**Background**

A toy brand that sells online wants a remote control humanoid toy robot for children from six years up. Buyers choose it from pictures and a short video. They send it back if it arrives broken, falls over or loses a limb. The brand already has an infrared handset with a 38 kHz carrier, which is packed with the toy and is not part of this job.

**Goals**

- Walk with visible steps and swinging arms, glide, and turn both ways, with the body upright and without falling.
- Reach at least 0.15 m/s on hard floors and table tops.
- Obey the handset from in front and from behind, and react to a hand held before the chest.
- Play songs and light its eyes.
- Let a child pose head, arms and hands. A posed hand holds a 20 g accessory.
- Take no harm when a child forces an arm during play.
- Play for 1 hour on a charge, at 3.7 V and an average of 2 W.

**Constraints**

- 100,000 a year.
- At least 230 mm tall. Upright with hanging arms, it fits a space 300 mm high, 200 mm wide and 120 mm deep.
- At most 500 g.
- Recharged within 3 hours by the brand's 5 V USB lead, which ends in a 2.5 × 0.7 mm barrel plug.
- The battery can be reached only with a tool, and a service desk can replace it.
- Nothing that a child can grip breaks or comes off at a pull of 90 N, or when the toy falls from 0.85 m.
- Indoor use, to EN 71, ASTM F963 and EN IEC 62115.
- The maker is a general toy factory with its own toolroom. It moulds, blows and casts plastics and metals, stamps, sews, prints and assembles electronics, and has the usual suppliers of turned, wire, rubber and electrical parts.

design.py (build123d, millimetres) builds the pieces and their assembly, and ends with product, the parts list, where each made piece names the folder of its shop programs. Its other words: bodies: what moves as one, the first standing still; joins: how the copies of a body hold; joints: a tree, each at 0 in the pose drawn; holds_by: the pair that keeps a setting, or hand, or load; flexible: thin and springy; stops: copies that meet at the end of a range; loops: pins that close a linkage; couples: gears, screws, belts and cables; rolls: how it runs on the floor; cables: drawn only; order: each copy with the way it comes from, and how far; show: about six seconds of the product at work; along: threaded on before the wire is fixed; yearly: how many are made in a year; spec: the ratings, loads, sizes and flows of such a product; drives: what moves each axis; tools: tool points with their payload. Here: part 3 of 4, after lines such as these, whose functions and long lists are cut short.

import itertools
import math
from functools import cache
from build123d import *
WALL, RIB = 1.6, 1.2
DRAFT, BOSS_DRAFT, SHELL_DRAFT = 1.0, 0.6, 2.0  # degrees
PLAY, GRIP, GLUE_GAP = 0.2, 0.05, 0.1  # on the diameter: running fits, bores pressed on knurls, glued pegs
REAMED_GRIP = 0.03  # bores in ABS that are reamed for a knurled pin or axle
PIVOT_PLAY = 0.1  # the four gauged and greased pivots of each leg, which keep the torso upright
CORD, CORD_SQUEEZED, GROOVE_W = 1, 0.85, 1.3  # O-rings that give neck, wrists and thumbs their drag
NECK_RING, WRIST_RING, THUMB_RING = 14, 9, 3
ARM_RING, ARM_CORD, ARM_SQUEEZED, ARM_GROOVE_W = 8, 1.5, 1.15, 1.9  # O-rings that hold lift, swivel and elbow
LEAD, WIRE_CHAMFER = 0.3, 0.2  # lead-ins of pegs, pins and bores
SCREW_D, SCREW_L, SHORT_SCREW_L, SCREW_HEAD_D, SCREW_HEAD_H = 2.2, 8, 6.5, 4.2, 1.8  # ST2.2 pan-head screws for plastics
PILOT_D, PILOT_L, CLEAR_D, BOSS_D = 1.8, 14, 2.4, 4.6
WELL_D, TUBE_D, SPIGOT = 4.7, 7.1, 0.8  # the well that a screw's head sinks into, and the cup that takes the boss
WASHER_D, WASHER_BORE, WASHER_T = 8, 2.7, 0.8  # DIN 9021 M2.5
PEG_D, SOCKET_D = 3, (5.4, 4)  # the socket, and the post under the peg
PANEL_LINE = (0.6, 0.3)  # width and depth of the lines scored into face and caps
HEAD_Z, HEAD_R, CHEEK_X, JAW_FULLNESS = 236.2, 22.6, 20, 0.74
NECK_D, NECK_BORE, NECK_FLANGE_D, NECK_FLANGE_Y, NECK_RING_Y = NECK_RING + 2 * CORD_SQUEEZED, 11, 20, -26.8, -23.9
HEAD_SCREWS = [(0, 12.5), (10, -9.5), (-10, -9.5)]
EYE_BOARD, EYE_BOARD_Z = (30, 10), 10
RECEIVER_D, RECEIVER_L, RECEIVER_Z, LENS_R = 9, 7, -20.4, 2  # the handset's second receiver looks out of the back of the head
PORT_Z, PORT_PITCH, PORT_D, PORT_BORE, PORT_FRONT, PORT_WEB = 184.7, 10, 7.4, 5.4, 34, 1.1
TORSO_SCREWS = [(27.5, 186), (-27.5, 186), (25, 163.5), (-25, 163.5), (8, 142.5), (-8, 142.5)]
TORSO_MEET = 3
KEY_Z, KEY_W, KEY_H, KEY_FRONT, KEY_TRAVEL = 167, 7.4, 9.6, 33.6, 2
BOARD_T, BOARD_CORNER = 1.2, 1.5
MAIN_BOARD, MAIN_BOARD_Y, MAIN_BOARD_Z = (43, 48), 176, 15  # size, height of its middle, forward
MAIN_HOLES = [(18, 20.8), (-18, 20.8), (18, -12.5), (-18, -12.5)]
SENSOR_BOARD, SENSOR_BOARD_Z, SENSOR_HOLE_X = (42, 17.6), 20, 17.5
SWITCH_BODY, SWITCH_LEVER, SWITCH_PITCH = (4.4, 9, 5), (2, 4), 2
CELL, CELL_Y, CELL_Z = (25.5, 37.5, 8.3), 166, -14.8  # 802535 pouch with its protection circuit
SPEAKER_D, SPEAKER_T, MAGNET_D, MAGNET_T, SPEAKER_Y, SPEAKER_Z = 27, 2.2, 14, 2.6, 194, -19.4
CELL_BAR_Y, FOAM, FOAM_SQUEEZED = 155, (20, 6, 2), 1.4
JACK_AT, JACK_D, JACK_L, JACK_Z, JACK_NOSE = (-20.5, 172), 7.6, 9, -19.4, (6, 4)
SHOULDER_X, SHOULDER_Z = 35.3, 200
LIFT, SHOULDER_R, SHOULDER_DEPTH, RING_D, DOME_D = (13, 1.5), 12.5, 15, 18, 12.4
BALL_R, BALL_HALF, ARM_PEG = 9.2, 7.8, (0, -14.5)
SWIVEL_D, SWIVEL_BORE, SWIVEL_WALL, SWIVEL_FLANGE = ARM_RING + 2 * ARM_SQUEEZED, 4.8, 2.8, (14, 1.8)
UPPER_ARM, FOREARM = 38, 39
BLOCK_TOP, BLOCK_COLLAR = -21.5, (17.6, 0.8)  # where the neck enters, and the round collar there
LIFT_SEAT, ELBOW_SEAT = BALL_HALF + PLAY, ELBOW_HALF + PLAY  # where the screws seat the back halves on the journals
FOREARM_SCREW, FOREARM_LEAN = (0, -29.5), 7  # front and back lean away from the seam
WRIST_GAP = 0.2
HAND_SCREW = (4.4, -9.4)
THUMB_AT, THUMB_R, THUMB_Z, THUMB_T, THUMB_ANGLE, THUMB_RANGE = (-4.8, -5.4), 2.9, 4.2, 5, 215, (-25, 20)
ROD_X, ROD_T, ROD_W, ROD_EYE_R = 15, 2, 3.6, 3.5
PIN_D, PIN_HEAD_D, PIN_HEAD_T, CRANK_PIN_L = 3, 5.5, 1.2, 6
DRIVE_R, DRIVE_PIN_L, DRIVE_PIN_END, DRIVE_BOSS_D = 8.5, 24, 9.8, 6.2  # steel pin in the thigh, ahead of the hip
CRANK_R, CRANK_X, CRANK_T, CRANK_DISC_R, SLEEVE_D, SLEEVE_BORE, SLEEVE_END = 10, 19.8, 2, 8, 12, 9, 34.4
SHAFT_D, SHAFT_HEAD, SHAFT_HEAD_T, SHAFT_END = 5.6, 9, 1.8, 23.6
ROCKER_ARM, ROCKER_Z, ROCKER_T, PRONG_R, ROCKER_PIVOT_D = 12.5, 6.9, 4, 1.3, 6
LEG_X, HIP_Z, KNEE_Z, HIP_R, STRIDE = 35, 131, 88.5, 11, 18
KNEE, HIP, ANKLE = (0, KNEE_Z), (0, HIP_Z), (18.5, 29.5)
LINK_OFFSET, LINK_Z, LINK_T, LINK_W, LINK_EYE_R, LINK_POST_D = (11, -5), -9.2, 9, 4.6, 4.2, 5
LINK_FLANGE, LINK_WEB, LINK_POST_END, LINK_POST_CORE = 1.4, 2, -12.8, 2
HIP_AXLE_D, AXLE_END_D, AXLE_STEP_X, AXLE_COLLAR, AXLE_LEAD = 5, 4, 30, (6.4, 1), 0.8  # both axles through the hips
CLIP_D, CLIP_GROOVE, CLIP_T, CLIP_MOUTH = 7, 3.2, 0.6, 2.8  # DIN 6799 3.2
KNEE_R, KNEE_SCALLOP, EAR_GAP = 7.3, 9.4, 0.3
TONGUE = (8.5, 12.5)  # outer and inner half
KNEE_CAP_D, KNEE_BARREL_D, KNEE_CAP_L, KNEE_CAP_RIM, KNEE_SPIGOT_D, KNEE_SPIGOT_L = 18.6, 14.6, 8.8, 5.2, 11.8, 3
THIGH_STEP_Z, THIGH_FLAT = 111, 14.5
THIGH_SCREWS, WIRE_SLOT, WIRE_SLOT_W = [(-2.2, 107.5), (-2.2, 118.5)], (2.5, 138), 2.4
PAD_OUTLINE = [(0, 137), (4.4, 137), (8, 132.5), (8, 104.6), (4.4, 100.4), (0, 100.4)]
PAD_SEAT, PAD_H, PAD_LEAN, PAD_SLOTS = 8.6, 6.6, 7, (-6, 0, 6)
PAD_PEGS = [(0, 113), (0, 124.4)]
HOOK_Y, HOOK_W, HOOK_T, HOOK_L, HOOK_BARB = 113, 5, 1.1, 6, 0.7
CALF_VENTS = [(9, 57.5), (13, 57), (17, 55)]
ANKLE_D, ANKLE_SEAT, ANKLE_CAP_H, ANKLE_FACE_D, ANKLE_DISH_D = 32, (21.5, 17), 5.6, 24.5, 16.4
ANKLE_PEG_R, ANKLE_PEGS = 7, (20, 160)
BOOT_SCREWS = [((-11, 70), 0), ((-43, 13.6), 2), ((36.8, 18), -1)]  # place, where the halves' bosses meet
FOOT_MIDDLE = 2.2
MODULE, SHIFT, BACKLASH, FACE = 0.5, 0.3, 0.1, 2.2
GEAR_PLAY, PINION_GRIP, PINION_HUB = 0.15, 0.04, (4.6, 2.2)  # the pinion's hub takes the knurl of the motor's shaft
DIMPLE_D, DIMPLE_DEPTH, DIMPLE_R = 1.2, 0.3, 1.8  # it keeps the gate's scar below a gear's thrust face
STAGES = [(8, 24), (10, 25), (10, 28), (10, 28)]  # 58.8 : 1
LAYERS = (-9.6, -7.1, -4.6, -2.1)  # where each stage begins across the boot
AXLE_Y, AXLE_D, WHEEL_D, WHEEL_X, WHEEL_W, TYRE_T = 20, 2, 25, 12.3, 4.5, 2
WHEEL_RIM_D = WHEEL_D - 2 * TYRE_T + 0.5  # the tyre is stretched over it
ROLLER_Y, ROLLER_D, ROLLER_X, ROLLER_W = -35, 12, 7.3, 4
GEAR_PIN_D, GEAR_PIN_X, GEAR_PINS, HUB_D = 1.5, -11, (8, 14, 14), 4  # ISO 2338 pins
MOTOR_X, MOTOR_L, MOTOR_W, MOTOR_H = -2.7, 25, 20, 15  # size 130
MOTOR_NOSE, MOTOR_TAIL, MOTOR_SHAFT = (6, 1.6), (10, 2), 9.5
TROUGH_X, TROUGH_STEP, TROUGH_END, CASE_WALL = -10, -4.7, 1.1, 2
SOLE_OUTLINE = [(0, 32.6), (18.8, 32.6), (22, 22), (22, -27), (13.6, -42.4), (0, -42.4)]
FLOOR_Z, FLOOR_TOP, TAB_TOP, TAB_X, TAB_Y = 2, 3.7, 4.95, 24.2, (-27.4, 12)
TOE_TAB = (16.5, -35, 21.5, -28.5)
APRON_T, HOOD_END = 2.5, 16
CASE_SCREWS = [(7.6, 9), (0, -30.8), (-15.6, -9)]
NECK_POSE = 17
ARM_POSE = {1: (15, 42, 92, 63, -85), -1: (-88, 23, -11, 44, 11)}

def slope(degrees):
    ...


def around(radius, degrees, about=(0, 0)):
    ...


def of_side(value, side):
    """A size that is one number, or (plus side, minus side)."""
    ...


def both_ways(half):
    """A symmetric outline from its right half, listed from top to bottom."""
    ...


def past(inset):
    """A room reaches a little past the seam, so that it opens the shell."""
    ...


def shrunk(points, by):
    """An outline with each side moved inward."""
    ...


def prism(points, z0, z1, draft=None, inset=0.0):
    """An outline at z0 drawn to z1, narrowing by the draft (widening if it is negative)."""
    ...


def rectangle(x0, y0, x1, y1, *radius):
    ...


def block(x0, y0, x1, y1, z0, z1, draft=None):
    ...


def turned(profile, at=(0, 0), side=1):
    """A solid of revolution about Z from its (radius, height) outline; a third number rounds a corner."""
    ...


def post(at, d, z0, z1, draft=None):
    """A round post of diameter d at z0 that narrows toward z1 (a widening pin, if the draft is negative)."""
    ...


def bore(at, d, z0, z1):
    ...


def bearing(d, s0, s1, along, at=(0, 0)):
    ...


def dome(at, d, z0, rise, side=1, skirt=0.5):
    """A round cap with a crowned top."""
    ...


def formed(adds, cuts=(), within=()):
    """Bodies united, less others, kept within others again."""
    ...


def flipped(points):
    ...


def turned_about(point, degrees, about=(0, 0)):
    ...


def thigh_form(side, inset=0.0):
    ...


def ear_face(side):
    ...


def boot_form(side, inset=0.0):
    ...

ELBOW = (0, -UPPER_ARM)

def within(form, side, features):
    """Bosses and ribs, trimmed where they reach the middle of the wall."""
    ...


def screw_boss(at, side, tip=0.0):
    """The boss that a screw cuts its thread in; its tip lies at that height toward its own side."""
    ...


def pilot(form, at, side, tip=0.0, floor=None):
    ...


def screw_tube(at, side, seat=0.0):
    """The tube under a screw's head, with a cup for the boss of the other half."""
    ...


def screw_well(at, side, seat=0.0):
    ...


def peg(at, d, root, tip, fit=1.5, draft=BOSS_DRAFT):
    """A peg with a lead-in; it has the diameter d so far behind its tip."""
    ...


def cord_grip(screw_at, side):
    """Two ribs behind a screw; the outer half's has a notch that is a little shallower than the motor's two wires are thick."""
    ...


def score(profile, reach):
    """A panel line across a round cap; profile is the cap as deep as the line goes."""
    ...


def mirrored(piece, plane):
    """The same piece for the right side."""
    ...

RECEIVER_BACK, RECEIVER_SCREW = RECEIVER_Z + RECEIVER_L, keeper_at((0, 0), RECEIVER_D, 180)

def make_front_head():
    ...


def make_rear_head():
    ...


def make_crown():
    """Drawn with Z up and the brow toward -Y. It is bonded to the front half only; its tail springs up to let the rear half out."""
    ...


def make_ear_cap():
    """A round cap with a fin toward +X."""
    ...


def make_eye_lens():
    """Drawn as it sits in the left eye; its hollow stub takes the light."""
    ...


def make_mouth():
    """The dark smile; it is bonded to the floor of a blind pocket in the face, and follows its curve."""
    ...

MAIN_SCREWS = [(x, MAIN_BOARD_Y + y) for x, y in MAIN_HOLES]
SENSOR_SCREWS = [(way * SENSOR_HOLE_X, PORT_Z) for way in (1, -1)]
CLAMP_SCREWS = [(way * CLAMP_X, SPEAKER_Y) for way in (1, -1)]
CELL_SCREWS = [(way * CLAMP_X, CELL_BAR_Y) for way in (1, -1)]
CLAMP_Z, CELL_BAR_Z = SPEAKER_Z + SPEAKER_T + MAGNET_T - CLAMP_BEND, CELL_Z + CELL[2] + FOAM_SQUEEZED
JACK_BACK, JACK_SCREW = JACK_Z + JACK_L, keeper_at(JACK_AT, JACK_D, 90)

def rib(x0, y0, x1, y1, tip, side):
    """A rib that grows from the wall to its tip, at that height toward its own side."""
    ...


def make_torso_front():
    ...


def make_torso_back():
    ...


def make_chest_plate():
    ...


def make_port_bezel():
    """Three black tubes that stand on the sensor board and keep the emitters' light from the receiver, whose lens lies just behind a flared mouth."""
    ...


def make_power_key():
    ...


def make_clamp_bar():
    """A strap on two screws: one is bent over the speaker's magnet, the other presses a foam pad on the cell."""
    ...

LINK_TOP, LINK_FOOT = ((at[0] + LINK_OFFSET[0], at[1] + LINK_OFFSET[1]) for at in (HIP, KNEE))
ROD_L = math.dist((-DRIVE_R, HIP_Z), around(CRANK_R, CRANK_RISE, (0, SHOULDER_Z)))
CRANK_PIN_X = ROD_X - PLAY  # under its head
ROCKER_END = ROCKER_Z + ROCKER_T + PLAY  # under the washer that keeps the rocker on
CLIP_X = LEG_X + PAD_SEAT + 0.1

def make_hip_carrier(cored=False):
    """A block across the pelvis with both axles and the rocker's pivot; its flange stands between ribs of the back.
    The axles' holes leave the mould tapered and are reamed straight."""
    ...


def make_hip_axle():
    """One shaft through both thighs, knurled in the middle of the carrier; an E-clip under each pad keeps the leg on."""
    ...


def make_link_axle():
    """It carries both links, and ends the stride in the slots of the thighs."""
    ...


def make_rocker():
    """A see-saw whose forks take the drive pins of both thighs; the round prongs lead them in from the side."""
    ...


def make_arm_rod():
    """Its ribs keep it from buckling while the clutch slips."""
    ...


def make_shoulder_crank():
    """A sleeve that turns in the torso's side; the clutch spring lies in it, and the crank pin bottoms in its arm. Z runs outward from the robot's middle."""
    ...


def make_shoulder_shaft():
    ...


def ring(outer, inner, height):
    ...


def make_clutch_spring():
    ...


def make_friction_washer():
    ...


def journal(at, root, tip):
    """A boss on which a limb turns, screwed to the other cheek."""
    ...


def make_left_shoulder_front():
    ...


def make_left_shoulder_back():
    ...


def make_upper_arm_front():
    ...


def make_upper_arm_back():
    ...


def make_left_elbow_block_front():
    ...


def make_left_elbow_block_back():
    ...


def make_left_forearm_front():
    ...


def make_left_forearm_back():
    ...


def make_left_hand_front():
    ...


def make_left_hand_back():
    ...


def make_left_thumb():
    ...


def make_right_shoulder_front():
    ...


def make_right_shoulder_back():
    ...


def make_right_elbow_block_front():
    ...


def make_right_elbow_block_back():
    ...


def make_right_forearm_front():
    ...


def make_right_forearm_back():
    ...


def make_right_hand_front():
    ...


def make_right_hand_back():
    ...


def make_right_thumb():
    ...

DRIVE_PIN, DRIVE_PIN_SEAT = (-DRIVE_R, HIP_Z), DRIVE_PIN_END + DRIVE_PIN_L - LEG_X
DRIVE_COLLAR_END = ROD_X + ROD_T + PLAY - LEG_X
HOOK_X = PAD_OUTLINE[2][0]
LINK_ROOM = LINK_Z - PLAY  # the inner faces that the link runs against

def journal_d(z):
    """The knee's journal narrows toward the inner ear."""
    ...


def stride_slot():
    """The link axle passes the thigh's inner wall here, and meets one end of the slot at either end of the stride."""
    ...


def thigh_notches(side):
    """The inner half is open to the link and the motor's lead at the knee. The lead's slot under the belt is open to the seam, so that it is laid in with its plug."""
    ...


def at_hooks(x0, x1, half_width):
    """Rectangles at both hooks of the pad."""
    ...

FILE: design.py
def thigh_half(side, cored=False):
    """Both halves turn on the hip axle. The drive pin sits in a hole that is cored small and reamed straight; it ends in a collar beside the arm rod, and a post of the outer half stands behind its head."""
    tongue, hip_bore = of_side(TONGUE, side), of_side((AXLE_END_D, HIP_AXLE_D), side) + PIVOT_PLAY
    ledges = [rib(*span, PAD_SEAT - HOOK_L + 0.1, 1) for span in at_hooks(HOOK_X - 0.2, HOOK_X + 1.6, HOOK_W / 2 + 0.1)]
    windows = [block(*span, 2, PAD_SEAT + 1, 0.5) for span in at_hooks(HOOK_X - HOOK_T - 0.8, HOOK_X + 0.2, HOOK_W / 2 + 0.3)]
    pin_boss = [post(DRIVE_PIN, DRIVE_BOSS_D, DRIVE_PIN_SEAT, -20, -BOSS_DRAFT), rib(-DRIVE_R - RIB / 2, HIP_Z - 8, RIB / 2 - DRIVE_R, HIP_Z + 10, 3 - DRIVE_PIN_SEAT, -1),
                rib(-DRIVE_R, HIP_Z - 1, 0, HIP_Z + 1, 8.5, -1)]
    hip_tip, hip_end, r = of_side((1.5, 8), side), of_side((PAD_SEAT, THIGH_FLAT), side), hip_bore / 2
    mouth = r + (hip_end - hip_tip) * slope(0.5)
    pin_hole = post(DRIVE_PIN, PIN_D - 0.4, DRIVE_PIN_SEAT + 1, -20) if cored else bore(DRIVE_PIN, PIN_D - REAMED_GRIP, -20, 0)
    hip_boss = post(HIP, hip_bore + 2 * WALL, side * hip_tip, side * 20, -BOSS_DRAFT)
    hip_hole = turned([(0, hip_tip), (mouth + 0.5, hip_tip), (mouth, hip_tip + 0.5), (r, hip_end - LEAD), (r + LEAD, hip_end), (r + LEAD, hip_end + 1), (0, hip_end + 1)], HIP, side)
    with BuildPart() as part:
        add(thigh_form(side))
        add([thigh_form(side, WALL), *thigh_notches(side)], mode=Mode.SUBTRACT)
        add(post(KNEE, 7.8, side * (tongue - 3), side * (tongue - 1), -DRAFT))
        add(bore(KNEE, journal_d(side * tongue + 3 * (side < 0)) + PIVOT_PLAY, -20, 20), mode=Mode.SUBTRACT)
        add(within(thigh_form, side, [hip_boss, *(cord_grip(at, side) for at in THIGH_SCREWS)]))
        if side > 0:
            add(within(thigh_form, 1, [*(screw_tube(at, 1) for at in THIGH_SCREWS), post(DRIVE_PIN, 3.4, DRIVE_PIN_SEAT + PIN_HEAD_T + 0.1, 14, -DRAFT), *ledges]))
            add([*(screw_well(at, 1) for at in THIGH_SCREWS), *(bore(at, PEG_D + PLAY, 5, 14) for at in PAD_PEGS), *windows], mode=Mode.SUBTRACT)
        else:
            add(within(thigh_form, -1, [*(screw_boss(at, -1) for at in THIGH_SCREWS), *pin_boss, prism(stride_slot(), LINK_ROOM, -20, -BOSS_DRAFT, -WALL)]))
            add(post(DRIVE_PIN, DRIVE_BOSS_D, 0.5 - THIGH_FLAT, DRIVE_COLLAR_END, DRAFT))
            add([*(pilot(thigh_form, at, -1) for at in THIGH_SCREWS), pin_hole, prism(stride_slot(), LINK_ROOM, -20, -0.5)], mode=Mode.SUBTRACT)
        add(hip_hole, mode=Mode.SUBTRACT)
    return part.part


@cache
def make_left_thigh_outer():
    return thigh_half(1)


@cache
def make_left_thigh_inner(cored=False):
    return thigh_half(-1, cored)


PAD_FACE = Pos(0, (PAD_OUTLINE[0][1] + PAD_OUTLINE[-1][1]) / 2, PAD_H) * Rot(-PAD_LEAN, 0, 0)


def pad_form(inset):
    return formed([prism(both_ways(PAD_OUTLINE), -past(inset), PAD_H + 3, 10, inset)], [PAD_FACE * block(-20, -30, 20, 30, -inset, 10, 0)])


@cache
def make_thigh_pad():
    """A wedge that hides the thigh's screws. Two hooks hold it, and a thin blade slid in beside each frees it."""
    x, tip = HOOK_X, -HOOK_L - 1.8
    hook = [(x - HOOK_T, 0.6), (x - HOOK_T + 0.15, tip), (x - 0.1, tip), (x + HOOK_BARB, -HOOK_L - 0.4), (x + HOOK_BARB, -HOOK_L), (x + 0.06, -HOOK_L), (x, 0), (x - 0.4, 0.6)]
    width = block(-12, HOOK_Y - HOOK_W / 2, 12, HOOK_Y + HOOK_W / 2, 1, tip - 1, BOSS_DRAFT)
    with BuildPart() as part:
        add(pad_form(0))
        add([pad_form(WALL + 0.2), PAD_FACE * prism(rectangle(-4.6, -13.6, 4.6, 14.2, 3), -0.4, 1, -20)], mode=Mode.SUBTRACT)
        add([PAD_FACE * prism([(-3, y - 3), (3, y + 1), (3, y + 3), (-3, y - 1)], -0.6, 0, 15) for y in PAD_SLOTS])
        add([formed([peg(at, PEG_D, PAD_H + 3, -2.4)], [], [PAD_FACE * block(-20, -30, 20, 30, -20, -1.2, 0)]) for at in PAD_PEGS])
        add([formed([Pos(0, HOOK_Y) * Plane.XZ.location * prism(points, -HOOK_W, HOOK_W, 0)], [], [width]) for points in (hook, flipped(hook))])
    return part.part

LINK_FOOT_EYE = (0, KNEE_Z - HIP_Z)


def link_bores():
    """Waisted to its fit on the link axle, and drafted like the boot's post at the foot."""
    r, middle = (HIP_AXLE_D + PIVOT_PLAY) / 2, LINK_T / 2
    mouth = r + middle * slope(BOSS_DRAFT)
    return [turned([(0, 0), (mouth + 0.6, 0), (mouth, 0.6), (r, middle), (mouth, LINK_T), (0, LINK_T)]), post(LINK_FOOT_EYE, LINK_POST_D + PIVOT_PLAY, LINK_T, 0, 0.5)]


@cache
def make_leg_link():
    """The second bar of the parallelogram, which keeps the boot upright: an H section that bears 1 kN before it buckles."""
    half, middle, foot = LINK_W / 2 - LINK_FLANGE, LINK_T / 2, LINK_FOOT_EYE[1]
    with BuildPart() as part:
        for face in (0, LINK_T):
            add([block(-LINK_W / 2, foot, LINK_W / 2, 0, middle, face, BOSS_DRAFT), *(post((0, y), 2 * LINK_EYE_R, middle, face) for y in (0, foot))])
        for way in (1, -1):
            add(prism(rectangle(-half, foot + LINK_EYE_R, half, -LINK_EYE_R, 0.6), middle * (1 + way), middle + way * LINK_WEB / 2), mode=Mode.SUBTRACT)
        add(link_bores(), mode=Mode.SUBTRACT)
    return part.part


def headed_pin(length):
    with BuildPart() as part:
        add([peg((0, 0), PIN_D, 0, -length, draft=0), peg((0, 0), PIN_HEAD_D, 0, PIN_HEAD_T, draft=0)])
    return part.part


@cache
def make_crank_pin():
    """Pressed through the arm rod into the crank, once arm and legs lie in the torso."""
    return headed_pin(CRANK_PIN_L)


@cache
def make_drive_pin():
    """Knurled under its head and pressed into the thigh; it moves the arm rod and the rocker."""
    return headed_pin(DRIVE_PIN_L)


def boot_notches(side):
    """The openings for knee and link, and the one for the sole plate, which is square to the floor."""
    knee = block(-KNEE_R - 0.5, KNEE_Z - 10, KNEE_R + 0.5, KNEE_Z + 10, -side, side * (of_side(TONGUE, side) + EAR_GAP))
    link = [block(0, KNEE_Z - 9.8, LINK_FOOT[0] + LINK_EYE_R + 0.6, KNEE_Z + 9, 1, LINK_ROOM)] * (side < 0)
    edge = [(y, FOOT_MIDDLE + x) for x, y in shrunk(both_ways(SOLE_OUTLINE), -0.15)]
    return [knee, *link, Solid.extrude(Face(Wire.make_polygon([(y, 0, z) for y, z in edge])), (0, FLOOR_TOP + 0.6, 0))]


def boot_half(side):
    """Shin and foot are one shell; the ankle caps are no pivots."""
    ear, seat, tongue = ear_face(side), of_side(ANKLE_SEAT, side), of_side(TONGUE, side) + EAR_GAP
    r = KNEE_SPIGOT_D / 2
    knee_ear = turned([(0, tongue), (KNEE_R, tongue), (KNEE_R - 0.05, ear), (r, ear), (r, ear + KNEE_SPIGOT_L - LEAD), (r - LEAD, ear + KNEE_SPIGOT_L),
                       (r - 1.3, ear + KNEE_SPIGOT_L), (r - 1.4, ear), (0, ear)], KNEE, side)
    edge = SOLE_OUTLINE[2][0] + 0.4
    spans = [(-2, 4, edge), (6, TAB_Y[1], edge), (TOE_TAB[1], TOE_TAB[3], TOE_TAB[2] - 2.5)]
    hold_downs = [rib(y0, TAB_TOP + 0.15, y1, TAB_TOP + 0.15 + WALL, side * FOOT_MIDDLE + tip, side) for y0, y1, tip in spans]
    # The link turns on a post of the outer half, whose tip sits in the inner half; both bosses lie in the cuff's top and stand on a rib.
    (x, y), boss_d, boss_face = LINK_FOOT, LINK_POST_D + of_side((1, 2.8), side), of_side((0, LINK_ROOM), side)
    link_boss = [post(LINK_FOOT, boss_d, boss_face, side * 24, -0.5), rib(x - WALL / 2, y - 9, x + WALL / 2, y - 1, side * boss_face + 0.5, side)]
    with BuildPart() as part:
        add([boot_form(side), post(LINK_FOOT, boss_d, boss_face, side * ear, DRAFT)])
        add([boot_form(side, WALL), *boot_notches(side)], mode=Mode.SUBTRACT)
        add([knee_ear, *within(boot_form, side, [*hold_downs, *link_boss, cord_grip(BOOT_SCREWS[0][0], side)])])
        if side > 0:
            add(within(boot_form, 1, [screw_boss(at, 1, meet) for at, meet in BOOT_SCREWS]))
            add([journal(KNEE, tongue + 0.5, -TONGUE[1] - EAR_GAP), peg(LINK_FOOT, LINK_POST_D, 0, LINK_POST_END, -LINK_POST_END, 0.5)])
            add([*(pilot(boot_form, at, 1, meet) for at, meet in BOOT_SCREWS), post(KNEE, PILOT_D, -TONGUE[1] - EAR_GAP - 0.1, PILOT_L - TONGUE[1])], mode=Mode.SUBTRACT)
            add([*(bore(at, 2, 12, 30) for at in CALF_VENTS), post(LINK_FOOT, LINK_POST_CORE, LINK_POST_END - 0.1, ear - 3, 0.5)], mode=Mode.SUBTRACT)
        else:
            add(within(boot_form, -1, [screw_tube(at, -1, -meet) for at, meet in BOOT_SCREWS]))
            add([*(screw_well(at, -1, -meet) for at, meet in BOOT_SCREWS), bore(KNEE, CLEAR_D, -20, 0), post(LINK_FOOT, LINK_POST_D + PIVOT_PLAY, 0, LINK_POST_END - 0.3, 0.5)], mode=Mode.SUBTRACT)
        add([bore(around(ANKLE_PEG_R, a, ANKLE), PEG_D + GLUE_GAP, side * (seat - 4), side * (seat + 1)) for a in ANKLE_PEGS], mode=Mode.SUBTRACT)
    return part.part


@cache
def make_left_boot_outer():
    return boot_half(1)


@cache
def make_left_boot_inner():
    return boot_half(-1)


def make_right_thigh_outer():
    return mirrored(make_left_thigh_outer(), Plane.XY)


def make_right_thigh_inner(cored=False):
    return mirrored(make_left_thigh_inner(cored), Plane.XY)


def make_right_boot_outer():
    return mirrored(make_left_boot_outer(), Plane.XY)


def make_right_boot_inner():
    return mirrored(make_left_boot_inner(), Plane.XY)


def knee_cap(hole):
    barrel, rim, bore_r, top, deep = KNEE_BARREL_D / 2, KNEE_CAP_D / 2, (KNEE_SPIGOT_D + GLUE_GAP) / 2, KNEE_CAP_L, PANEL_LINE[1]
    with BuildPart() as part:
        add(turned([(hole / 2, top - 2.2), (bore_r - 0.1, top - 2.2), (bore_r, KNEE_SPIGOT_L), (bore_r, LEAD), (bore_r + LEAD, 0), (barrel, 0), (barrel + 0.1, top - 5.6), (rim, KNEE_CAP_RIM),
                    (rim - 0.1, top - 1.8), (rim - 2, top), (5.2, top), (4.7, top - 0.8), (4.1, top - 0.8), (3.7, top - 0.2), (hole / 2, top - 0.2)]))
        add(score([(0, -1), (barrel - deep, -1), (barrel + 0.1 - deep, top - 5.5), (rim - deep, KNEE_CAP_RIM), (rim - 0.1 - deep, top - 1.9), (rim - 2.1, top - deep),
                   (4.6, top - deep), (4.6, 12), (0, 12)], rim + 1), mode=Mode.SUBTRACT)
    return part.part


@cache
def make_outer_knee_cap():
    return knee_cap(0)


@cache
def make_inner_knee_cap():
    """The knee's screw is reached through it."""
    return knee_cap(WELL_D)


@cache
def make_ankle_cap():
    base, face, dish, top, deep = ANKLE_D / 2, ANKLE_FACE_D / 2, ANKLE_DISH_D / 2, ANKLE_CAP_H, PANEL_LINE[1]
    with BuildPart() as part:
        add(turned([(0, top - 3), (dish + 0.8, top - 3), (dish + 1.4, top - WALL), (face - 0.6, top - WALL), (base - 1.9, 0.6), (base - 1.8, 0), (base, 0), (base - 0.1, 1.4),
                    (face + 0.6, top - 0.3), (face - 0.2, top), (dish + 0.4, top), (dish, top - 1.5), (0, top - 1.5)]))
        add(dome((0, 0), ANKLE_DISH_D - 2.4, top - 1.1, 1, skirt=0.6))
        add([peg(around(ANKLE_PEG_R, a), PEG_D, top - 2.4, -1.9) for a in ANKLE_PEGS])
        add(score([(0, -2), (base - deep, -2), (base - 0.1 - deep, 1.3), (face + 0.4, top - 0.3 - deep), (face - 0.3, top - deep), (dish - 0.2, top - deep), (dish - 0.2, 12), (0, 12)], base + 1), mode=Mode.SUBTRACT)
    return part.part


# ---------------------------------------------------------------- the drive in each boot
AXLE_Z, ROLLER_Z = WHEEL_D / 2, ROLLER_D / 2
SHAFTS = [AXLE_Y - sum(MODULE * sum(stage) / 2 for stage in STAGES[k:]) for k in range(len(STAGES) + 1)]  # motor, three gear pins, axle
RATIO = math.prod(wheel / pinion for pinion, wheel in STAGES)
CASE_TOP = AXLE_Z + MOTOR_H / 2 + 0.05 + 1.4
MOTOR_BAY = (MOTOR_X - 0.05, SHAFTS[0] - MOTOR_W / 2 - 0.2, MOTOR_X + MOTOR_L + 0.25, SHAFTS[0] + MOTOR_W / 2 + 0.2)
TROUGH_BEND, TROUGH_REAR = MOTOR_BAY[3] + CASE_WALL, AXLE_Y + 8
TROUGH = [(TROUGH_X, SHAFTS[0] - 4), (TROUGH_STEP, SHAFTS[0] - 4), (TROUGH_STEP, TROUGH_BEND), (TROUGH_END, TROUGH_BEND), (TROUGH_END, TROUGH_REAR), (TROUGH_X, TROUGH_REAR)]


def case_outline(end):
    """Round the gear trough and the motor's bay, as far as end."""
    x0, y0, y1 = TROUGH_X - CASE_WALL, MOTOR_BAY[1] - 1.4, MOTOR_BAY[3] + 1.4
    return [(x0, SHAFTS[0] - 5.4), (TROUGH_STEP, SHAFTS[0] - 5.4), (TROUGH_STEP, y0), (end, y0), (end, y1), (TROUGH_END + 3, y1), (TROUGH_END + 3, TROUGH_REAR + 1.4), (x0, TROUGH_REAR + 1.4)]


def case_bearings():
    """Half seats in the faces where sole and lid meet. Motor and gear pins lie still in them; only the two axles turn, slowly and in grease."""
    seat = lambda d, x0, x1, y, z: Pos(0, 0, z) * bearing(d, x0, x1, "X", (0, y))
    pins = [seat(GEAR_PIN_D + 0.05, GEAR_PIN_X - 0.05, GEAR_PIN_X + length + 0.05 + (length < 10), y, AXLE_Z) for y, length in zip(SHAFTS[1:], GEAR_PINS)]
    motor = [seat(3, TROUGH_X - 3, TROUGH_X + 1, SHAFTS[0], AXLE_Z), seat(MOTOR_NOSE[0] + 0.1, TROUGH_STEP - 1, MOTOR_X + 1, SHAFTS[0], AXLE_Z),
             seat(MOTOR_TAIL[0] + 0.1, MOTOR_BAY[2] - 1, MOTOR_BAY[2] + 3, SHAFTS[0], AXLE_Z)]
    return [*pins, *motor, seat(AXLE_D + 0.15, -14, 14, AXLE_Y, AXLE_Z), seat(AXLE_D + 0.15, -9, 9, ROLLER_Y, ROLLER_Z)]


def roller_bearings(z0, z1):
    return [block(x - 1, ROLLER_Y - 2.8, x + 1, ROLLER_Y + 2.8, z0, z1, BOSS_DRAFT) for x in (ROLLER_X - 1.3, 1.3 - ROLLER_X)]


@cache
def make_sole_plate():
    """The sole, and the lower half of the gearbox; its tabs lie between the boot's floor and ribs above it, at the ankle and at the toe."""
    window = lambda x, width, y, half: [block(min(a, b), y - half, max(a, b), y + half, FLOOR_Z - 1, FLOOR_TOP + 0.01, 0) for a, b in ((w * x, w * (x + width)) for w in (1, -1))]
    with BuildPart() as part:
        add(prism(both_ways(SOLE_OUTLINE), FLOOR_TOP, FLOOR_Z))
        add([block(a, TAB_Y[0], b, TAB_Y[1], FLOOR_TOP, TAB_TOP) for a, b in ((19.5, TAB_X), (-TAB_X, -19.5))])
        add([prism(tab, FLOOR_TOP, TAB_TOP) for tab in (rectangle(*TOE_TAB), flipped(rectangle(*TOE_TAB)))])
        add(formed([prism(case_outline(MOTOR_BAY[2] + 1.5), FLOOR_TOP, AXLE_Z, BOSS_DRAFT)], [prism(TROUGH, AXLE_Z, FLOOR_TOP, BOSS_DRAFT), block(*MOTOR_BAY, AXLE_Z, FLOOR_TOP, 0.5)]))
        add([block(x, MOTOR_BAY[1] - 0.5, x + RIB, MOTOR_BAY[3] + 0.5, FLOOR_TOP, TAB_TOP) for x in (2, 12)])  # motor bed
        add([block(WHEEL_X - 2.3, AXLE_Y - 3.5, WHEEL_X - 0.3, AXLE_Y + 3.5, FLOOR_TOP, AXLE_Z, BOSS_DRAFT), *roller_bearings(FLOOR_TOP, ROLLER_Z)])
        add([post(at, BOSS_D, AXLE_Z, FLOOR_TOP, -BOSS_DRAFT) for at in CASE_SCREWS])
        add([post(at, PILOT_D, AXLE_Z + 0.1, FLOOR_TOP) for at in CASE_SCREWS], mode=Mode.SUBTRACT)
        add([*window(WHEEL_X - 0.25, WHEEL_W + 0.8, AXLE_Y, 9.6), *window(ROLLER_X - 0.25, ROLLER_W + 0.8, ROLLER_Y, 6)], mode=Mode.SUBTRACT)
        add(case_bearings(), mode=Mode.SUBTRACT)
    return part.part


def lid_rooms():
    ceiling = CASE_TOP - 1.4
    return [prism(TROUGH, AXLE_Z, ceiling + 0.3, BOSS_DRAFT), block(*MOTOR_BAY, AXLE_Z, ceiling, 0.5)]


@cache
def make_gearbox_lid():
    """It closes all bearings and holds the motor by its flats; the motor's tags stay free."""
    top = AXLE_Z + APRON_T
    aprons = [rectangle(TROUGH_END + 2, CASE_SCREWS[0][1] - 3.5, WHEEL_X - 0.3, AXLE_Y + 3.5), rectangle(0.2 - ROLLER_X, ROLLER_Y - 2.9, ROLLER_X - 0.2, MOTOR_BAY[1] - 0.5),
              rectangle(CASE_SCREWS[2][0] - 3, CASE_SCREWS[2][1] - 3, TROUGH_X - 1, CASE_SCREWS[2][1] + 3)]
    with BuildPart() as part:
        add([prism(case_outline(HOOD_END), AXLE_Z, CASE_TOP, BOSS_DRAFT), *(prism(apron, AXLE_Z, top) for apron in aprons)])
        add(roller_bearings(AXLE_Z, ROLLER_Z))
        add([*lid_rooms(), *(bore(at, CLEAR_D, AXLE_Z - 1, top + 1) for at in CASE_SCREWS)], mode=Mode.SUBTRACT)
        add(case_bearings(), mode=Mode.SUBTRACT)
    return part.part


def teeth(count, shift, first):
    """The face of an involute spur gear, 20 degrees, with a tooth at the angle first."""
    pitch, pressure = MODULE * count / 2, math.radians(20)
    base, tip, root = pitch * math.cos(pressure), pitch + MODULE * (0.9 + shift), pitch - MODULE * (1.1 - shift)
    involute = lambda a: math.tan(a) - a
    thickness = MODULE * (math.pi / 2 + 2 * shift * math.tan(pressure)) - BACKLASH / 2
    half = lambda r: math.degrees(thickness / (2 * pitch) + involute(pressure) - involute(math.acos(min(base / r, 1))))
    start = max(base, root + 0.05)
    radii, edges = (start, (start + tip) / 2, tip), []
    for k in range(count):
        middle = first + 360 * k / count
        up, down = ([around(r, middle + way * half(r)) for r in radii] for way in (-1, 1))
        foot = lambda at, way: around(root, at + way * half(start))
        edges += [Edge.make_line(foot(middle, -1), up[0]), Edge.make_three_point_arc(*up), Edge.make_line(up[2], down[2]), Edge.make_three_point_arc(*down[::-1]),
                  Edge.make_line(down[0], foot(middle, 1)), Edge.make_line(foot(middle, 1), foot(middle + 360 / count, -1))]
    return Face(Wire(edges))


def spur_gear(stage, hub_ends, bore_d):
    """The wheel of that stage and the pinion of the next, on a hub that fills the trough; Z runs across the boot."""
    count, shoulder = STAGES[stage][1], LAYERS[stage] + FACE
    with BuildPart() as part:
        extrude(Pos(0, 0, LAYERS[stage]) * teeth(count, -SHIFT, 180 + 180 / count), FACE, dir=(0, 0, 1))
        if stage + 1 < len(STAGES):
            extrude(Pos(0, 0, shoulder) * teeth(STAGES[stage + 1][0], SHIFT, 0), LAYERS[stage + 1] + FACE + 0.05 - shoulder, dir=(0, 0, 1))
        add([post((0, 0), HUB_D, shoulder - FACE / 2, end, 0.5) for end in hub_ends])
        top = part.part.bounding_box().max.Z
        add([bore((0, 0), bore_d, TROUGH_X - 1, TROUGH_END + 1), bore((DIMPLE_R, 0), DIMPLE_D, top - DIMPLE_DEPTH, top + 1)], mode=Mode.SUBTRACT)
    return part.part


PINION_END, HUB_ENDS = LAYERS[0] + FACE + 0.25, (TROUGH_X + 0.15, TROUGH_END - 0.15)


@cache
def make_motor_pinion():
    """Its hub goes on first and takes the knurl; the thin rim under the teeth sits on plain shaft."""
    start = LAYERS[0] - 0.2
    with BuildPart() as part:
        extrude(Pos(0, 0, start) * teeth(STAGES[0][0], SHIFT, 0), PINION_END - start, dir=(0, 0, 1))
        add(post((0, 0), PINION_HUB[0], PINION_END, PINION_END + PINION_HUB[1], 0.5))
        add(bore((0, 0), AXLE_D - PINION_GRIP, TROUGH_X - 1, TROUGH_END + 1), mode=Mode.SUBTRACT)
    return part.part


@cache
def make_first_gear():
    return spur_gear(0, HUB_ENDS[:1], GEAR_PIN_D + GEAR_PLAY)


@cache
def make_second_gear():
    return spur_gear(1, HUB_ENDS, GEAR_PIN_D + GEAR_PLAY)


@cache
def make_third_gear():
    return spur_gear(2, HUB_ENDS, GEAR_PIN_D + GEAR_PLAY)


@cache
def make_output_gear():
    return spur_gear(3, HUB_ENDS, AXLE_D - GRIP)


def dished_wheel(outer, width, hub):
    """Hub, web and rim of even thickness."""
    r, inner, web = outer / 2, (AXLE_D - GRIP) / 2, width / 2 - 0.7
    half = [(inner, 0.2), (inner + 0.2, 0), (hub, 0), (hub + 0.1, web), (r - 1.5, web), (r - 1.4, 0), (r - LEAD, 0), (r, LEAD)]
    with BuildPart() as part:
        add(turned(half + [(x, width - z) for x, z in reversed(half)]))
    return part.part


@cache
def make_wheel():
    return dished_wheel(WHEEL_RIM_D, WHEEL_W, 2.6)


@cache
def make_roller():
    return dished_wheel(ROLLER_D, ROLLER_W, 2.4)


@cache
def make_tyre():
    with BuildPart() as part:
        add(ring(WHEEL_D, WHEEL_D - 2 * TYRE_T, WHEEL_W))
        fillet(part.edges().filter_by(GeomType.CIRCLE).group_by(SortBy.RADIUS)[-1], 0.6)
    return part.part


def wire_pin(d, z0, z1):
    with BuildPart() as part:
        with Locations((0, 0, z0)):
            Cylinder(d / 2, z1 - z0, align=(Align.CENTER, Align.CENTER, Align.MIN))
        chamfer(part.edges().filter_by(GeomType.CIRCLE), WIRE_CHAMFER)
    return part.part


@cache
def make_drive_axle():
    """Knurled under the output gear and the wheels."""
    return wire_pin(AXLE_D, -WHEEL_X - WHEEL_W, WHEEL_X + WHEEL_W)


@cache
def make_roller_axle():
    return wire_pin(AXLE_D, -ROLLER_X - ROLLER_W, ROLLER_X + ROLLER_W)


# ---------------------------------------------------------------- boards, bare
def bare_board(size, holes):
    with BuildPart() as part:
        with BuildSketch():
            RectangleRounded(*size, BOARD_CORNER)
            with Locations(*holes):
                Circle(CLEAR_D / 2, mode=Mode.SUBTRACT)
        extrude(amount=BOARD_T)
    return part.part


@cache
def make_main_board():
    """Its parts face the robot's back, so that its X is the robot's right."""
    return bare_board(MAIN_BOARD, MAIN_HOLES)


@cache
def make_sensor_board():
    return bare_board(SENSOR_BOARD, [(SENSOR_HOLE_X, 0), (-SENSOR_HOLE_X, 0)])


@cache
def make_eye_board():
    return bare_board(EYE_BOARD, [(0, 0)])


# ---------------------------------------------------------------- bought parts
def pan_screw(length):
    r, head = SCREW_D / 2, SCREW_HEAD_D / 2
    with BuildPart() as part:
        add(turned([(0, -length), (0.2, -length), (r, 1.8 - length), (r, 0), (head, 0), (head, 1), (1.4, SCREW_HEAD_H), (0, SCREW_HEAD_H)]))
        with Locations((0, 0, SCREW_HEAD_H)):
            Box(2.2, 0.5, 1.6, mode=Mode.SUBTRACT)
            Box(0.5, 2.2, 1.6, mode=Mode.SUBTRACT)
    return part.part


@cache
def make_screw():
    return pan_screw(SCREW_L)


@cache
def make_short_screw():
    return pan_screw(SHORT_SCREW_L)


@cache
def make_washer():
    return ring(WASHER_D, WASHER_BORE, WASHER_T)


@cache
def make_hip_clip():
    """Its mouth faces +Y."""
    with BuildPart() as part:
        with BuildSketch():
            Circle(CLIP_D / 2)
            Circle(CLIP_GROOVE / 2, mode=Mode.SUBTRACT)
            Rectangle(CLIP_MOUTH, CLIP_D, align=(Align.CENTER, Align.MIN), mode=Mode.SUBTRACT)
        extrude(amount=CLIP_T)
    return part.part


def o_ring(inner, cord=CORD):
    with BuildPart() as part:
        Torus((inner + cord) / 2, cord / 2)
    return part.part


@cache
def make_neck_ring():
    return o_ring(NECK_RING)


@cache
def make_arm_ring():
    return o_ring(ARM_RING, ARM_CORD)


@cache
def make_wrist_ring():
    return o_ring(WRIST_RING)


@cache
def make_thumb_ring():
    return o_ring(THUMB_RING)


@cache
def make_short_gear_pin():
    return wire_pin(GEAR_PIN_D, 0, GEAR_PINS[0])


@cache
def make_long_gear_pin():
    return wire_pin(GEAR_PIN_D, 0, GEAR_PINS[1])


MOTOR_TAGS = [(x, MOTOR_H / 2 + 1.5, 1.5 - MOTOR_L) for x in (4, -4)]


@cache
def make_motor_can():
    with BuildPart() as part:
        with BuildSketch():
            Circle(MOTOR_W / 2)
            Rectangle(MOTOR_W, MOTOR_H, mode=Mode.INTERSECT)
        extrude(amount=-MOTOR_L)
        add([bore((0, 0), MOTOR_NOSE[0], 0, MOTOR_NOSE[1]), bore((0, 0), MOTOR_TAIL[0], -MOTOR_L, -MOTOR_L - MOTOR_TAIL[1])])
        with Locations(*((x, y - 1, z) for x, y, z in MOTOR_TAGS)):
            Box(1.6, 2, 0.4)
        add(bore((0, 0), AXLE_D + 0.04, -MOTOR_L, 3), mode=Mode.SUBTRACT)
    return part.part


@cache
def make_motor_shaft():
    return wire_pin(AXLE_D, 0.1 - MOTOR_L, MOTOR_SHAFT)


CELL_TAGS = [(x, -CELL[1] / 2, CELL[2] - 2) for x in (2, 0, -2)]


@cache
def make_cell():
    with BuildPart() as part:
        Box(*CELL, align=(Align.CENTER, Align.CENTER, Align.MIN))
        fillet(part.edges().filter_by(Axis.Y), 1.5)
    return part.part


@cache
def make_cell_pad():
    with BuildPart() as part:
        Box(*FOAM, align=(Align.CENTER, Align.CENTER, Align.MAX))
    return part.part


SPEAKER_TAGS = [(x, 9.5, SPEAKER_T) for x in (3, -3)]


@cache
def make_speaker():
    with BuildPart() as part:
        add(turned([(0, 0.8), (SPEAKER_D / 2 - 1.6, 0.8), (SPEAKER_D / 2 - 1.4, 0), (SPEAKER_D / 2, 0), (SPEAKER_D / 2, SPEAKER_T), (MAGNET_D / 2, SPEAKER_T),
                    (MAGNET_D / 2, SPEAKER_T + MAGNET_T), (0, SPEAKER_T + MAGNET_T)]))
    return part.part


JACK_TAGS = [(x, -0.6, JACK_L + 2) for x in (-1.6, 1.6)]


@cache
def make_charging_jack():
    """For a 2.5 x 0.7 mm barrel plug on a USB lead. Its shoulder sits in a cup of the back, and a screwed washer behind it takes the plug's push."""
    nose, shoulder = JACK_NOSE[0] / 2, JACK_NOSE[1]
    with BuildPart() as part:
        add(turned([(0, 1), (0.35, 1), (0.35, 7), (1.35, 7), (1.35, 0), (nose, 0), (nose, shoulder), (JACK_D / 2, shoulder), (JACK_D / 2, JACK_L), (0, JACK_L)]))
        with Locations(*((x, y, z - 1) for x, y, z in JACK_TAGS)):
            Box(0.4, 1.6, 2)
    return part.part


RECEIVER_TAGS = [(0.5, y, RECEIVER_L) for y in (1.5, 0, -1.5)]


@cache
def make_rear_receiver():
    """Its lens faces -Z."""
    with BuildPart() as part:
        Cylinder(RECEIVER_D / 2, RECEIVER_L, align=(Align.CENTER, Align.CENTER, Align.MIN))
        Sphere(LENS_R)
    return part.part


@cache
def make_switch_body():
    w, lever = SWITCH_BODY[0], SWITCH_LEVER[0] / 2 + 0.05
    with BuildPart() as part:
        Box(*SWITCH_BODY, align=(Align.CENTER, Align.CENTER, Align.MIN))
        add([block(-lever, -lever - KEY_TRAVEL / 2, lever, lever + KEY_TRAVEL / 2, 2, 6, 0), block(0.6 - w / 2, -3.05, w / 2 - 0.6, 3.05, 1.95, 4.05, 0)], mode=Mode.SUBTRACT)
    return part.part


@cache
def make_switch_slider():
    with BuildPart() as part:
        add(block(0.65 - SWITCH_BODY[0] / 2, -2, SWITCH_BODY[0] / 2 - 0.65, 2, 2, 4, 0))
        add(block(*(w * SWITCH_LEVER[0] / 2 for w in (-1, -1, 1, 1)), 4, SWITCH_BODY[2] + SWITCH_LEVER[1], 0))
    return part.part


# ---------------------------------------------------------------- where everything stands: way is +1 on the robot's left, -1 on its right
WAYS = {1: "left", -1: "right"}
THIGH_L = HIP_Z - KNEE_Z
DROP = THIGH_L * (1 - math.cos(math.radians(STRIDE)))
FRONTAL, LATERAL, OVER = Plane.XZ.location, Plane.YZ.location, Rot(0, 180, 0)
TORSO = Pos(0, 0, -DROP) * FRONTAL
HEAD = TORSO * Pos(0, HEAD_Z) * Rot(0, NECK_POSE, 0)


def facing(way):
    """Turns a piece's Z toward that side."""
    return Location() if way > 0 else OVER


def drive_pin(angle):
    return turned_about(DRIVE_PIN, angle, HIP)


def crank_angle(drive_at):
    """Where the arm rod sets the crank when the thigh's drive pin is there."""
    dy, dz = drive_at[0], drive_at[1] - SHOULDER_Z
    span = math.hypot(dy, dz)
    return math.degrees(math.atan2(dz, dy) + math.acos((span ** 2 + CRANK_R ** 2 - ROD_L ** 2) / (2 * span * CRANK_R)))


def frames(way):
    """The frames of one side's links."""
    swing, lift, swivel, elbow, wrist = ARM_POSE[way]
    angle = -way * STRIDE
    step = THIGH_L * math.sin(math.radians(angle))
    middle = Pos(0, 0, -DROP) * LATERAL
    drive_at = drive_pin(angle)
    pin_at = around(CRANK_R, crank_angle(drive_at), (0, SHOULDER_Z))
    f = {"hip": middle * Pos(0, 0, way * LEG_X), "boot": Pos(way * LEG_X, step) * LATERAL, "drive": Pos(way * (LEG_X + FOOT_MIDDLE), step)}
    f["thigh"] = f["hip"] * Pos(*HIP) * Rot(0, 0, angle) * Pos(0, -HIP_Z)
    f["link"] = f["hip"] * Pos(*LINK_TOP) * Rot(0, 0, angle) * facing(way) * Pos(0, 0, LINK_Z)
    f["rod"] = middle * Pos(*drive_at, way * (ROD_X + ROD_T / 2) - ROD_T / 2) * Rot(0, 0, math.degrees(math.atan2(pin_at[1] - drive_at[1], pin_at[0] - drive_at[0])))
    f["crank"] = middle * Pos(0, SHOULDER_Z) * Rot(0, 0, crank_angle(drive_at)) * Rot(90 - 90 * way, 0, 0)
    f["shaft"] = middle * Pos(0, SHOULDER_Z) * Rot(0, 0, swing) * facing(way)
    f["shoulder"] = TORSO * Pos(way * SHOULDER_X, SHOULDER_Z) * Rot(swing, 0, 0)
    f["upper arm"] = f["shoulder"] * Pos(way * LIFT[0], LIFT[1]) * Rot(0, 0, way * lift)
    f["block"] = f["upper arm"] * Rot(0, way * swivel, 0)
    f["forearm"] = f["block"] * Pos(*ELBOW) * Rot(0, 0, -way * elbow)
    f["hand"] = f["forearm"] * Pos(0, -FOREARM - WRIST_GAP) * Rot(0, way * wrist, 0)
    f["thumb"] = f["hand"] * Pos(way * THUMB_AT[0], THUMB_AT[1], THUMB_Z) * Rot(0, 0, way * THUMB_ANGLE)
    f["shafts"] = [f["drive"] * Pos(0, y, AXLE_Z) * LATERAL for y in SHAFTS]
    f["motor"] = f["shafts"][0] * Pos(0, 0, MOTOR_X) * OVER
    f["rollers"] = f["drive"] * Pos(0, ROLLER_Y, ROLLER_Z) * LATERAL
    return f


F = {way: frames(way) for way in WAYS}
PIN_RISE = drive_pin(-STRIDE)[1] - HIP_Z
ROCKER_TILT = math.degrees(math.atan2(PIN_RISE, ROCKER_ARM))
ROCKER = TORSO * Pos(*HIP, ROCKER_Z) * Rot(0, 0, ROCKER_TILT)
MAIN = TORSO * Pos(0, MAIN_BOARD_Y, MAIN_BOARD_Z) * OVER
SENSORS = TORSO * Pos(0, PORT_Z, SENSOR_BOARD_Z)
EYES = HEAD * Pos(0, 0, EYE_BOARD_Z)
SWITCH = TORSO * Pos(0, KEY_Z - KEY_TRAVEL / 2, MAIN_BOARD_Z)
CELL_PLACE, SPEAKER, JACK = TORSO * Pos(0, CELL_Y, CELL_Z), TORSO * Pos(0, SPEAKER_Y, SPEAKER_Z), TORSO * Pos(*JACK_AT, JACK_Z)
RECEIVER, HIPS = HEAD * Pos(0, 0, RECEIVER_Z), Pos(0, 0, -DROP) * LATERAL


def screw_places():
    """Every screw, by the joint that it closes."""
    at = lambda frame, spot, side, height: frame * Pos(*spot, side * height) * facing(side)
    places = {"head": [at(HEAD, spot, -1, WALL) for spot in HEAD_SCREWS], "eye board": [at(EYES, (0, 0), -1, 0)],
              "torso": [at(TORSO, spot, -1, WALL - TORSO_MEET) for spot in TORSO_SCREWS],
              "main board": [at(TORSO, spot, -1, BOARD_T - MAIN_BOARD_Z) for spot in MAIN_SCREWS],
              "sensor board": [at(TORSO, spot, -1, -SENSOR_BOARD_Z) for spot in SENSOR_SCREWS],
              "speaker": [at(TORSO, spot, 1, CLAMP_Z + WALL) for spot in CLAMP_SCREWS],
              "cell": [at(TORSO, spot, 1, CELL_BAR_Z + WALL) for spot in CELL_SCREWS],
              "jack": [at(TORSO, JACK_SCREW, 1, JACK_BACK + WASHER_T)], "receiver": [at(HEAD, RECEIVER_SCREW, 1, RECEIVER_BACK + WASHER_T)],
              "rocker": [at(TORSO, HIP, 1, ROCKER_END + WASHER_T)]}
    for way, name in WAYS.items():
        f, across = F[way], lambda spot: (way * spot[0], spot[1])
        places |= {f"{name} gearbox": [at(f["drive"], spot, 1, AXLE_Z + APRON_T) for spot in CASE_SCREWS],
                   f"{name} boot": [*(at(f["boot"], spot, -way, WALL - meet) for spot, meet in BOOT_SCREWS), at(f["boot"], KNEE, -way, ear_face(-1))],
                   f"{name} thigh": [at(f["thigh"], spot, way, WALL) for spot in THIGH_SCREWS],
                   f"{name} clutch": [at(f["shaft"], (0, 0), -1, WASHER_T - SHAFT_END)],
                   f"{name} shoulder": [at(f["shoulder"], across(LIFT), -1, LIFT_SEAT + WALL)],
                   f"{name} forearm": [at(f["forearm"], (0, 0), -1, ELBOW_SEAT + WALL), at(f["forearm"], FOREARM_SCREW, -1, WALL)],
                   f"{name} hand": [at(f["hand"], across(HAND_SCREW), -1, WALL)]}
    return places

# the O-rings of lift, swivel and elbow, each on its link
ARM_RINGS = [("upper arm", Pos(0, 0, -BALL_HALF - ARM_SQUEEZED / 2)), ("upper arm", Pos(0, BLOCK_TOP - SWIVEL_WALL / 2) * FRONTAL), ("block", Pos(*ELBOW, ARM_SQUEEZED / 2 - ELBOW_SEAT))]
SCREWS = screw_places()
SHORT_SCREWED = ["eye board", "main board", "sensor board", "speaker", "cell", "jack", "receiver", "rocker"]
WASHED = ["rocker", "jack", "receiver", "left clutch", "right clutch"]

if __name__ == "__main__":
    screw, washer = make_screw(), make_washer()
    assembly = Compound(children=[
        TORSO * make_torso_front(),  # Torso front-1
        TORSO * make_torso_back(),  # Torso back-1
        TORSO * make_chest_plate(),  # Chest plate-1
        TORSO * make_port_bezel(),  # Port bezel-1
        TORSO * Pos(0, KEY_Z) * make_power_key(),  # Power key-1
        HEAD * make_front_head(),  # Front head-1
        HEAD * make_rear_head(),  # Rear head-1
        HEAD * FRONTAL.inverse() * make_crown(),  # Crown-1
        *[HEAD * FRONTAL.inverse() * LATERAL * Rot(90 - 90 * way, 0, 0) * Pos(0, 0, CHEEK_X + 0.02) * make_ear_cap() for way in WAYS],  # Ear cap
        *[HEAD * Rot(0, 0, 90 - 90 * way) * make_eye_lens() for way in WAYS],  # Eye lens
        HEAD * make_mouth(),  # Mouth-1
        EYES * make_eye_board(),  # Eye board-1
        MAIN * make_main_board(),  # Main board-1
        SENSORS * make_sensor_board(),  # Sensor board-1
        SWITCH * make_switch_body(),  # Switch body-1
        SWITCH * Pos(0, KEY_TRAVEL / 2) * make_switch_slider(),  # Switch slider-1
        CELL_PLACE * make_cell(),  # Cell-1
        SPEAKER * make_speaker(),  # Speaker-1
        *[TORSO * Pos(0, y, z) * make_clamp_bar() for y, z in ((SPEAKER_Y, CLAMP_Z), (CELL_BAR_Y, CELL_BAR_Z))],  # Clamp bar
        TORSO * Pos(0, CELL_BAR_Y, CELL_BAR_Z) * make_cell_pad(),  # Cell pad-1
        JACK * make_charging_jack(),  # Charging jack-1
        RECEIVER * make_rear_receiver(),  # Rear receiver-1
        HIPS * make_hip_carrier(),  # Hip carrier-1
        HIPS * Pos(*HIP) * make_hip_axle(),  # Hip axle-1
        HIPS * Pos(*LINK_TOP) * make_link_axle(),  # Link axle-1
        *[HIPS * Pos(*HIP) * facing(way) * Pos(0, 0, CLIP_X) * make_hip_clip() for way in WAYS],  # Hip clip
        ROCKER * make_rocker(),  # Rocker-1
        *[F[way]["rod"] * make_arm_rod() for way in WAYS],  # Arm rod
        *[F[way]["crank"] * make_shoulder_crank() for way in WAYS],  # Shoulder crank
        *[F[way]["crank"] * Pos(CRANK_R, 0, CRANK_PIN_X) * OVER * make_crank_pin() for way in WAYS],  # Crank pin
        *[F[way]["shaft"] * make_shoulder_shaft() for way in WAYS],  # Shoulder shaft
        *[F[way]["shaft"] * Pos(0, 0, SHAFT_END) * make_clutch_spring() for way in WAYS],  # Clutch spring
        *[F[way]["shaft"] * Pos(0, 0, SLEEVE_END) * make_friction_washer() for way in WAYS],  # Friction washer
        F[1]["shoulder"] * make_left_shoulder_front(),  # Left shoulder front-1
        F[1]["shoulder"] * make_left_shoulder_back(),  # Left shoulder back-1
        F[-1]["shoulder"] * make_right_shoulder_front(),  # Right shoulder front-1
        F[-1]["shoulder"] * make_right_shoulder_back(),  # Right shoulder back-1
        *[F[way]["upper arm"] * make_upper_arm_front() for way in WAYS],  # Upper arm front
        *[F[way]["upper arm"] * make_upper_arm_back() for way in WAYS],  # Upper arm back
        F[1]["block"] * make_left_elbow_block_front(),  # Left elbow block front-1
        F[1]["block"] * make_left_elbow_block_back(),  # Left elbow block back-1
        F[-1]["block"] * make_right_elbow_block_front(),  # Right elbow block front-1
        F[-1]["block"] * make_right_elbow_block_back(),  # Right elbow block back-1
        F[1]["forearm"] * make_left_forearm_front(),  # Left forearm front-1
        F[1]["forearm"] * make_left_forearm_back(),  # Left forearm back-1
        F[-1]["forearm"] * make_right_forearm_front(),  # Right forearm front-1
        F[-1]["forearm"] * make_right_forearm_back(),  # Right forearm back-1
        F[1]["hand"] * make_left_hand_front(),  # Left hand front-1
        F[1]["hand"] * make_left_hand_back(),  # Left hand back-1
        F[-1]["hand"] * make_right_hand_front(),  # Right hand front-1
        F[-1]["hand"] * make_right_hand_back(),  # Right hand back-1
        F[1]["thumb"] * make_left_thumb(),  # Left thumb-1
        F[-1]["thumb"] * make_right_thumb(),  # Right thumb-1
        F[1]["thigh"] * make_left_thigh_outer(),  # Left thigh outer-1
        F[1]["thigh"] * make_left_thigh_inner(),  # Left thigh inner-1
        F[-1]["thigh"] * make_right_thigh_outer(),  # Right thigh outer-1
        F[-1]["thigh"] * make_right_thigh_inner(),  # Right thigh inner-1
        *[F[way]["thigh"] * facing(way) * Pos(0, 0, PAD_SEAT) * make_thigh_pad() for way in WAYS],  # Thigh pad
        *[F[way]["link"] * make_leg_link() for way in WAYS],  # Leg link
        *[F[way]["thigh"] * Pos(*DRIVE_PIN) * facing(way) * Pos(0, 0, DRIVE_PIN_SEAT) * make_drive_pin() for way in WAYS],  # Drive pin
        F[1]["boot"] * make_left_boot_outer(),  # Left boot outer-1
        F[1]["boot"] * make_left_boot_inner(),  # Left boot inner-1
        F[-1]["boot"] * make_right_boot_outer(),  # Right boot outer-1
        F[-1]["boot"] * make_right_boot_inner(),  # Right boot inner-1
        *[F[way]["boot"] * Pos(*KNEE) * facing(way) * Pos(0, 0, ear_face(1)) * make_outer_knee_cap() for way in WAYS],  # Outer knee cap
        *[F[way]["boot"] * Pos(*KNEE) * facing(-way) * Pos(0, 0, ear_face(-1)) * make_inner_knee_cap() for way in WAYS],  # Inner knee cap
        *[F[way]["boot"] * Pos(*ANKLE) * facing(way * side) * Pos(0, 0, of_side(ANKLE_SEAT, side)) * make_ankle_cap() for way in WAYS for side in (1, -1)],  # Ankle cap
        *[F[way]["drive"] * make_sole_plate() for way in WAYS],  # Sole plate
        *[F[way]["drive"] * make_gearbox_lid() for way in WAYS],  # Gearbox lid
        *[F[way]["motor"] * make_motor_can() for way in WAYS],  # Motor can
        *[F[way]["motor"] * make_motor_shaft() for way in WAYS],  # Motor shaft
        *[F[way]["shafts"][0] * make_motor_pinion() for way in WAYS],  # Motor pinion
        *[F[way]["shafts"][1] * make_first_gear() for way in WAYS],  # First gear
        *[F[way]["shafts"][2] * make_second_gear() for way in WAYS],  # Second gear
        *[F[way]["shafts"][3] * make_third_gear() for way in WAYS],  # Third gear
        *[F[way]["shafts"][4] * make_output_gear() for way in WAYS],  # Output gear
        *[F[way]["shafts"][1] * Pos(0, 0, GEAR_PIN_X) * make_short_gear_pin() for way in WAYS],  # Short gear pin
        *[F[way]["shafts"][k] * Pos(0, 0, GEAR_PIN_X) * make_long_gear_pin() for way in WAYS for k in (2, 3)],  # Long gear pin
        *[F[way]["shafts"][4] * make_drive_axle() for way in WAYS],  # Drive axle
        *[F[way]["shafts"][4] * facing(side) * Pos(0, 0, WHEEL_X) * make_wheel() for way in WAYS for side in (1, -1)],  # Wheel
        *[F[way]["shafts"][4] * facing(side) * Pos(0, 0, WHEEL_X) * make_tyre() for way in WAYS for side in (1, -1)],  # Tyre
        *[F[way]["rollers"] * make_roller_axle() for way in WAYS],  # Roller axle
        *[F[way]["rollers"] * facing(side) * Pos(0, 0, ROLLER_X) * make_roller() for way in WAYS for side in (1, -1)],  # Roller
        HEAD * Pos(0, NECK_RING_Y) * FRONTAL * make_neck_ring(),  # Neck ring-1
        *[F[way][link] * place * make_arm_ring() for way in WAYS for link, place in ARM_RINGS],  # Arm ring
        *[F[way]["hand"] * Pos(0, WRIST_GAP + WALL / 2) * FRONTAL * make_wrist_ring() for way in WAYS],  # Wrist ring
        *[F[way]["thumb"] * Pos(0, 0, -CORD_SQUEEZED / 2) * make_thumb_ring() for way in WAYS],  # Thumb ring
        *[place * screw for joint, places in SCREWS.items() if joint not in SHORT_SCREWED for place in places],  # Screw
        *[place * make_short_screw() for joint, places in SCREWS.items() if joint in SHORT_SCREWED for place in places],  # Short screw
        *[SCREWS[joint][0] * Pos(0, 0, -WASHER_T) * washer for joint in WASHED],  # Washer
    ])


# ---------------------------------------------------------------- the product
def spot(frame, *point):
    return [round(v, 3) for v in (frame * Pos(*point)).position]


def toward(frame, *way):
    return [round(v, 5) for v in (frame * Pos(*way)).position - frame.position]


def screws(*joints):
    long, short = (f"Screw-{k}" for k in itertools.count(1)), (f"Short screw-{k}" for k in itertools.count(1))
    by_joint = {joint: [next(short if joint in SHORT_SCREWED else long) for _ in places] for joint, places in SCREWS.items()}
    return [name for joint in joints for name in by_joint[joint]]


def washer_of(joint):
    return f"Washer-{WASHED.index(joint) + 1}"


def made(material, finish, *names):
    return {name: {"folder": name.lower().replace(" ", "_"), "material": material, "finish": finish} for name in names}


def handed(*names):
    return [f"{side} {name}" for name in names for side in ("Left", "Right")]
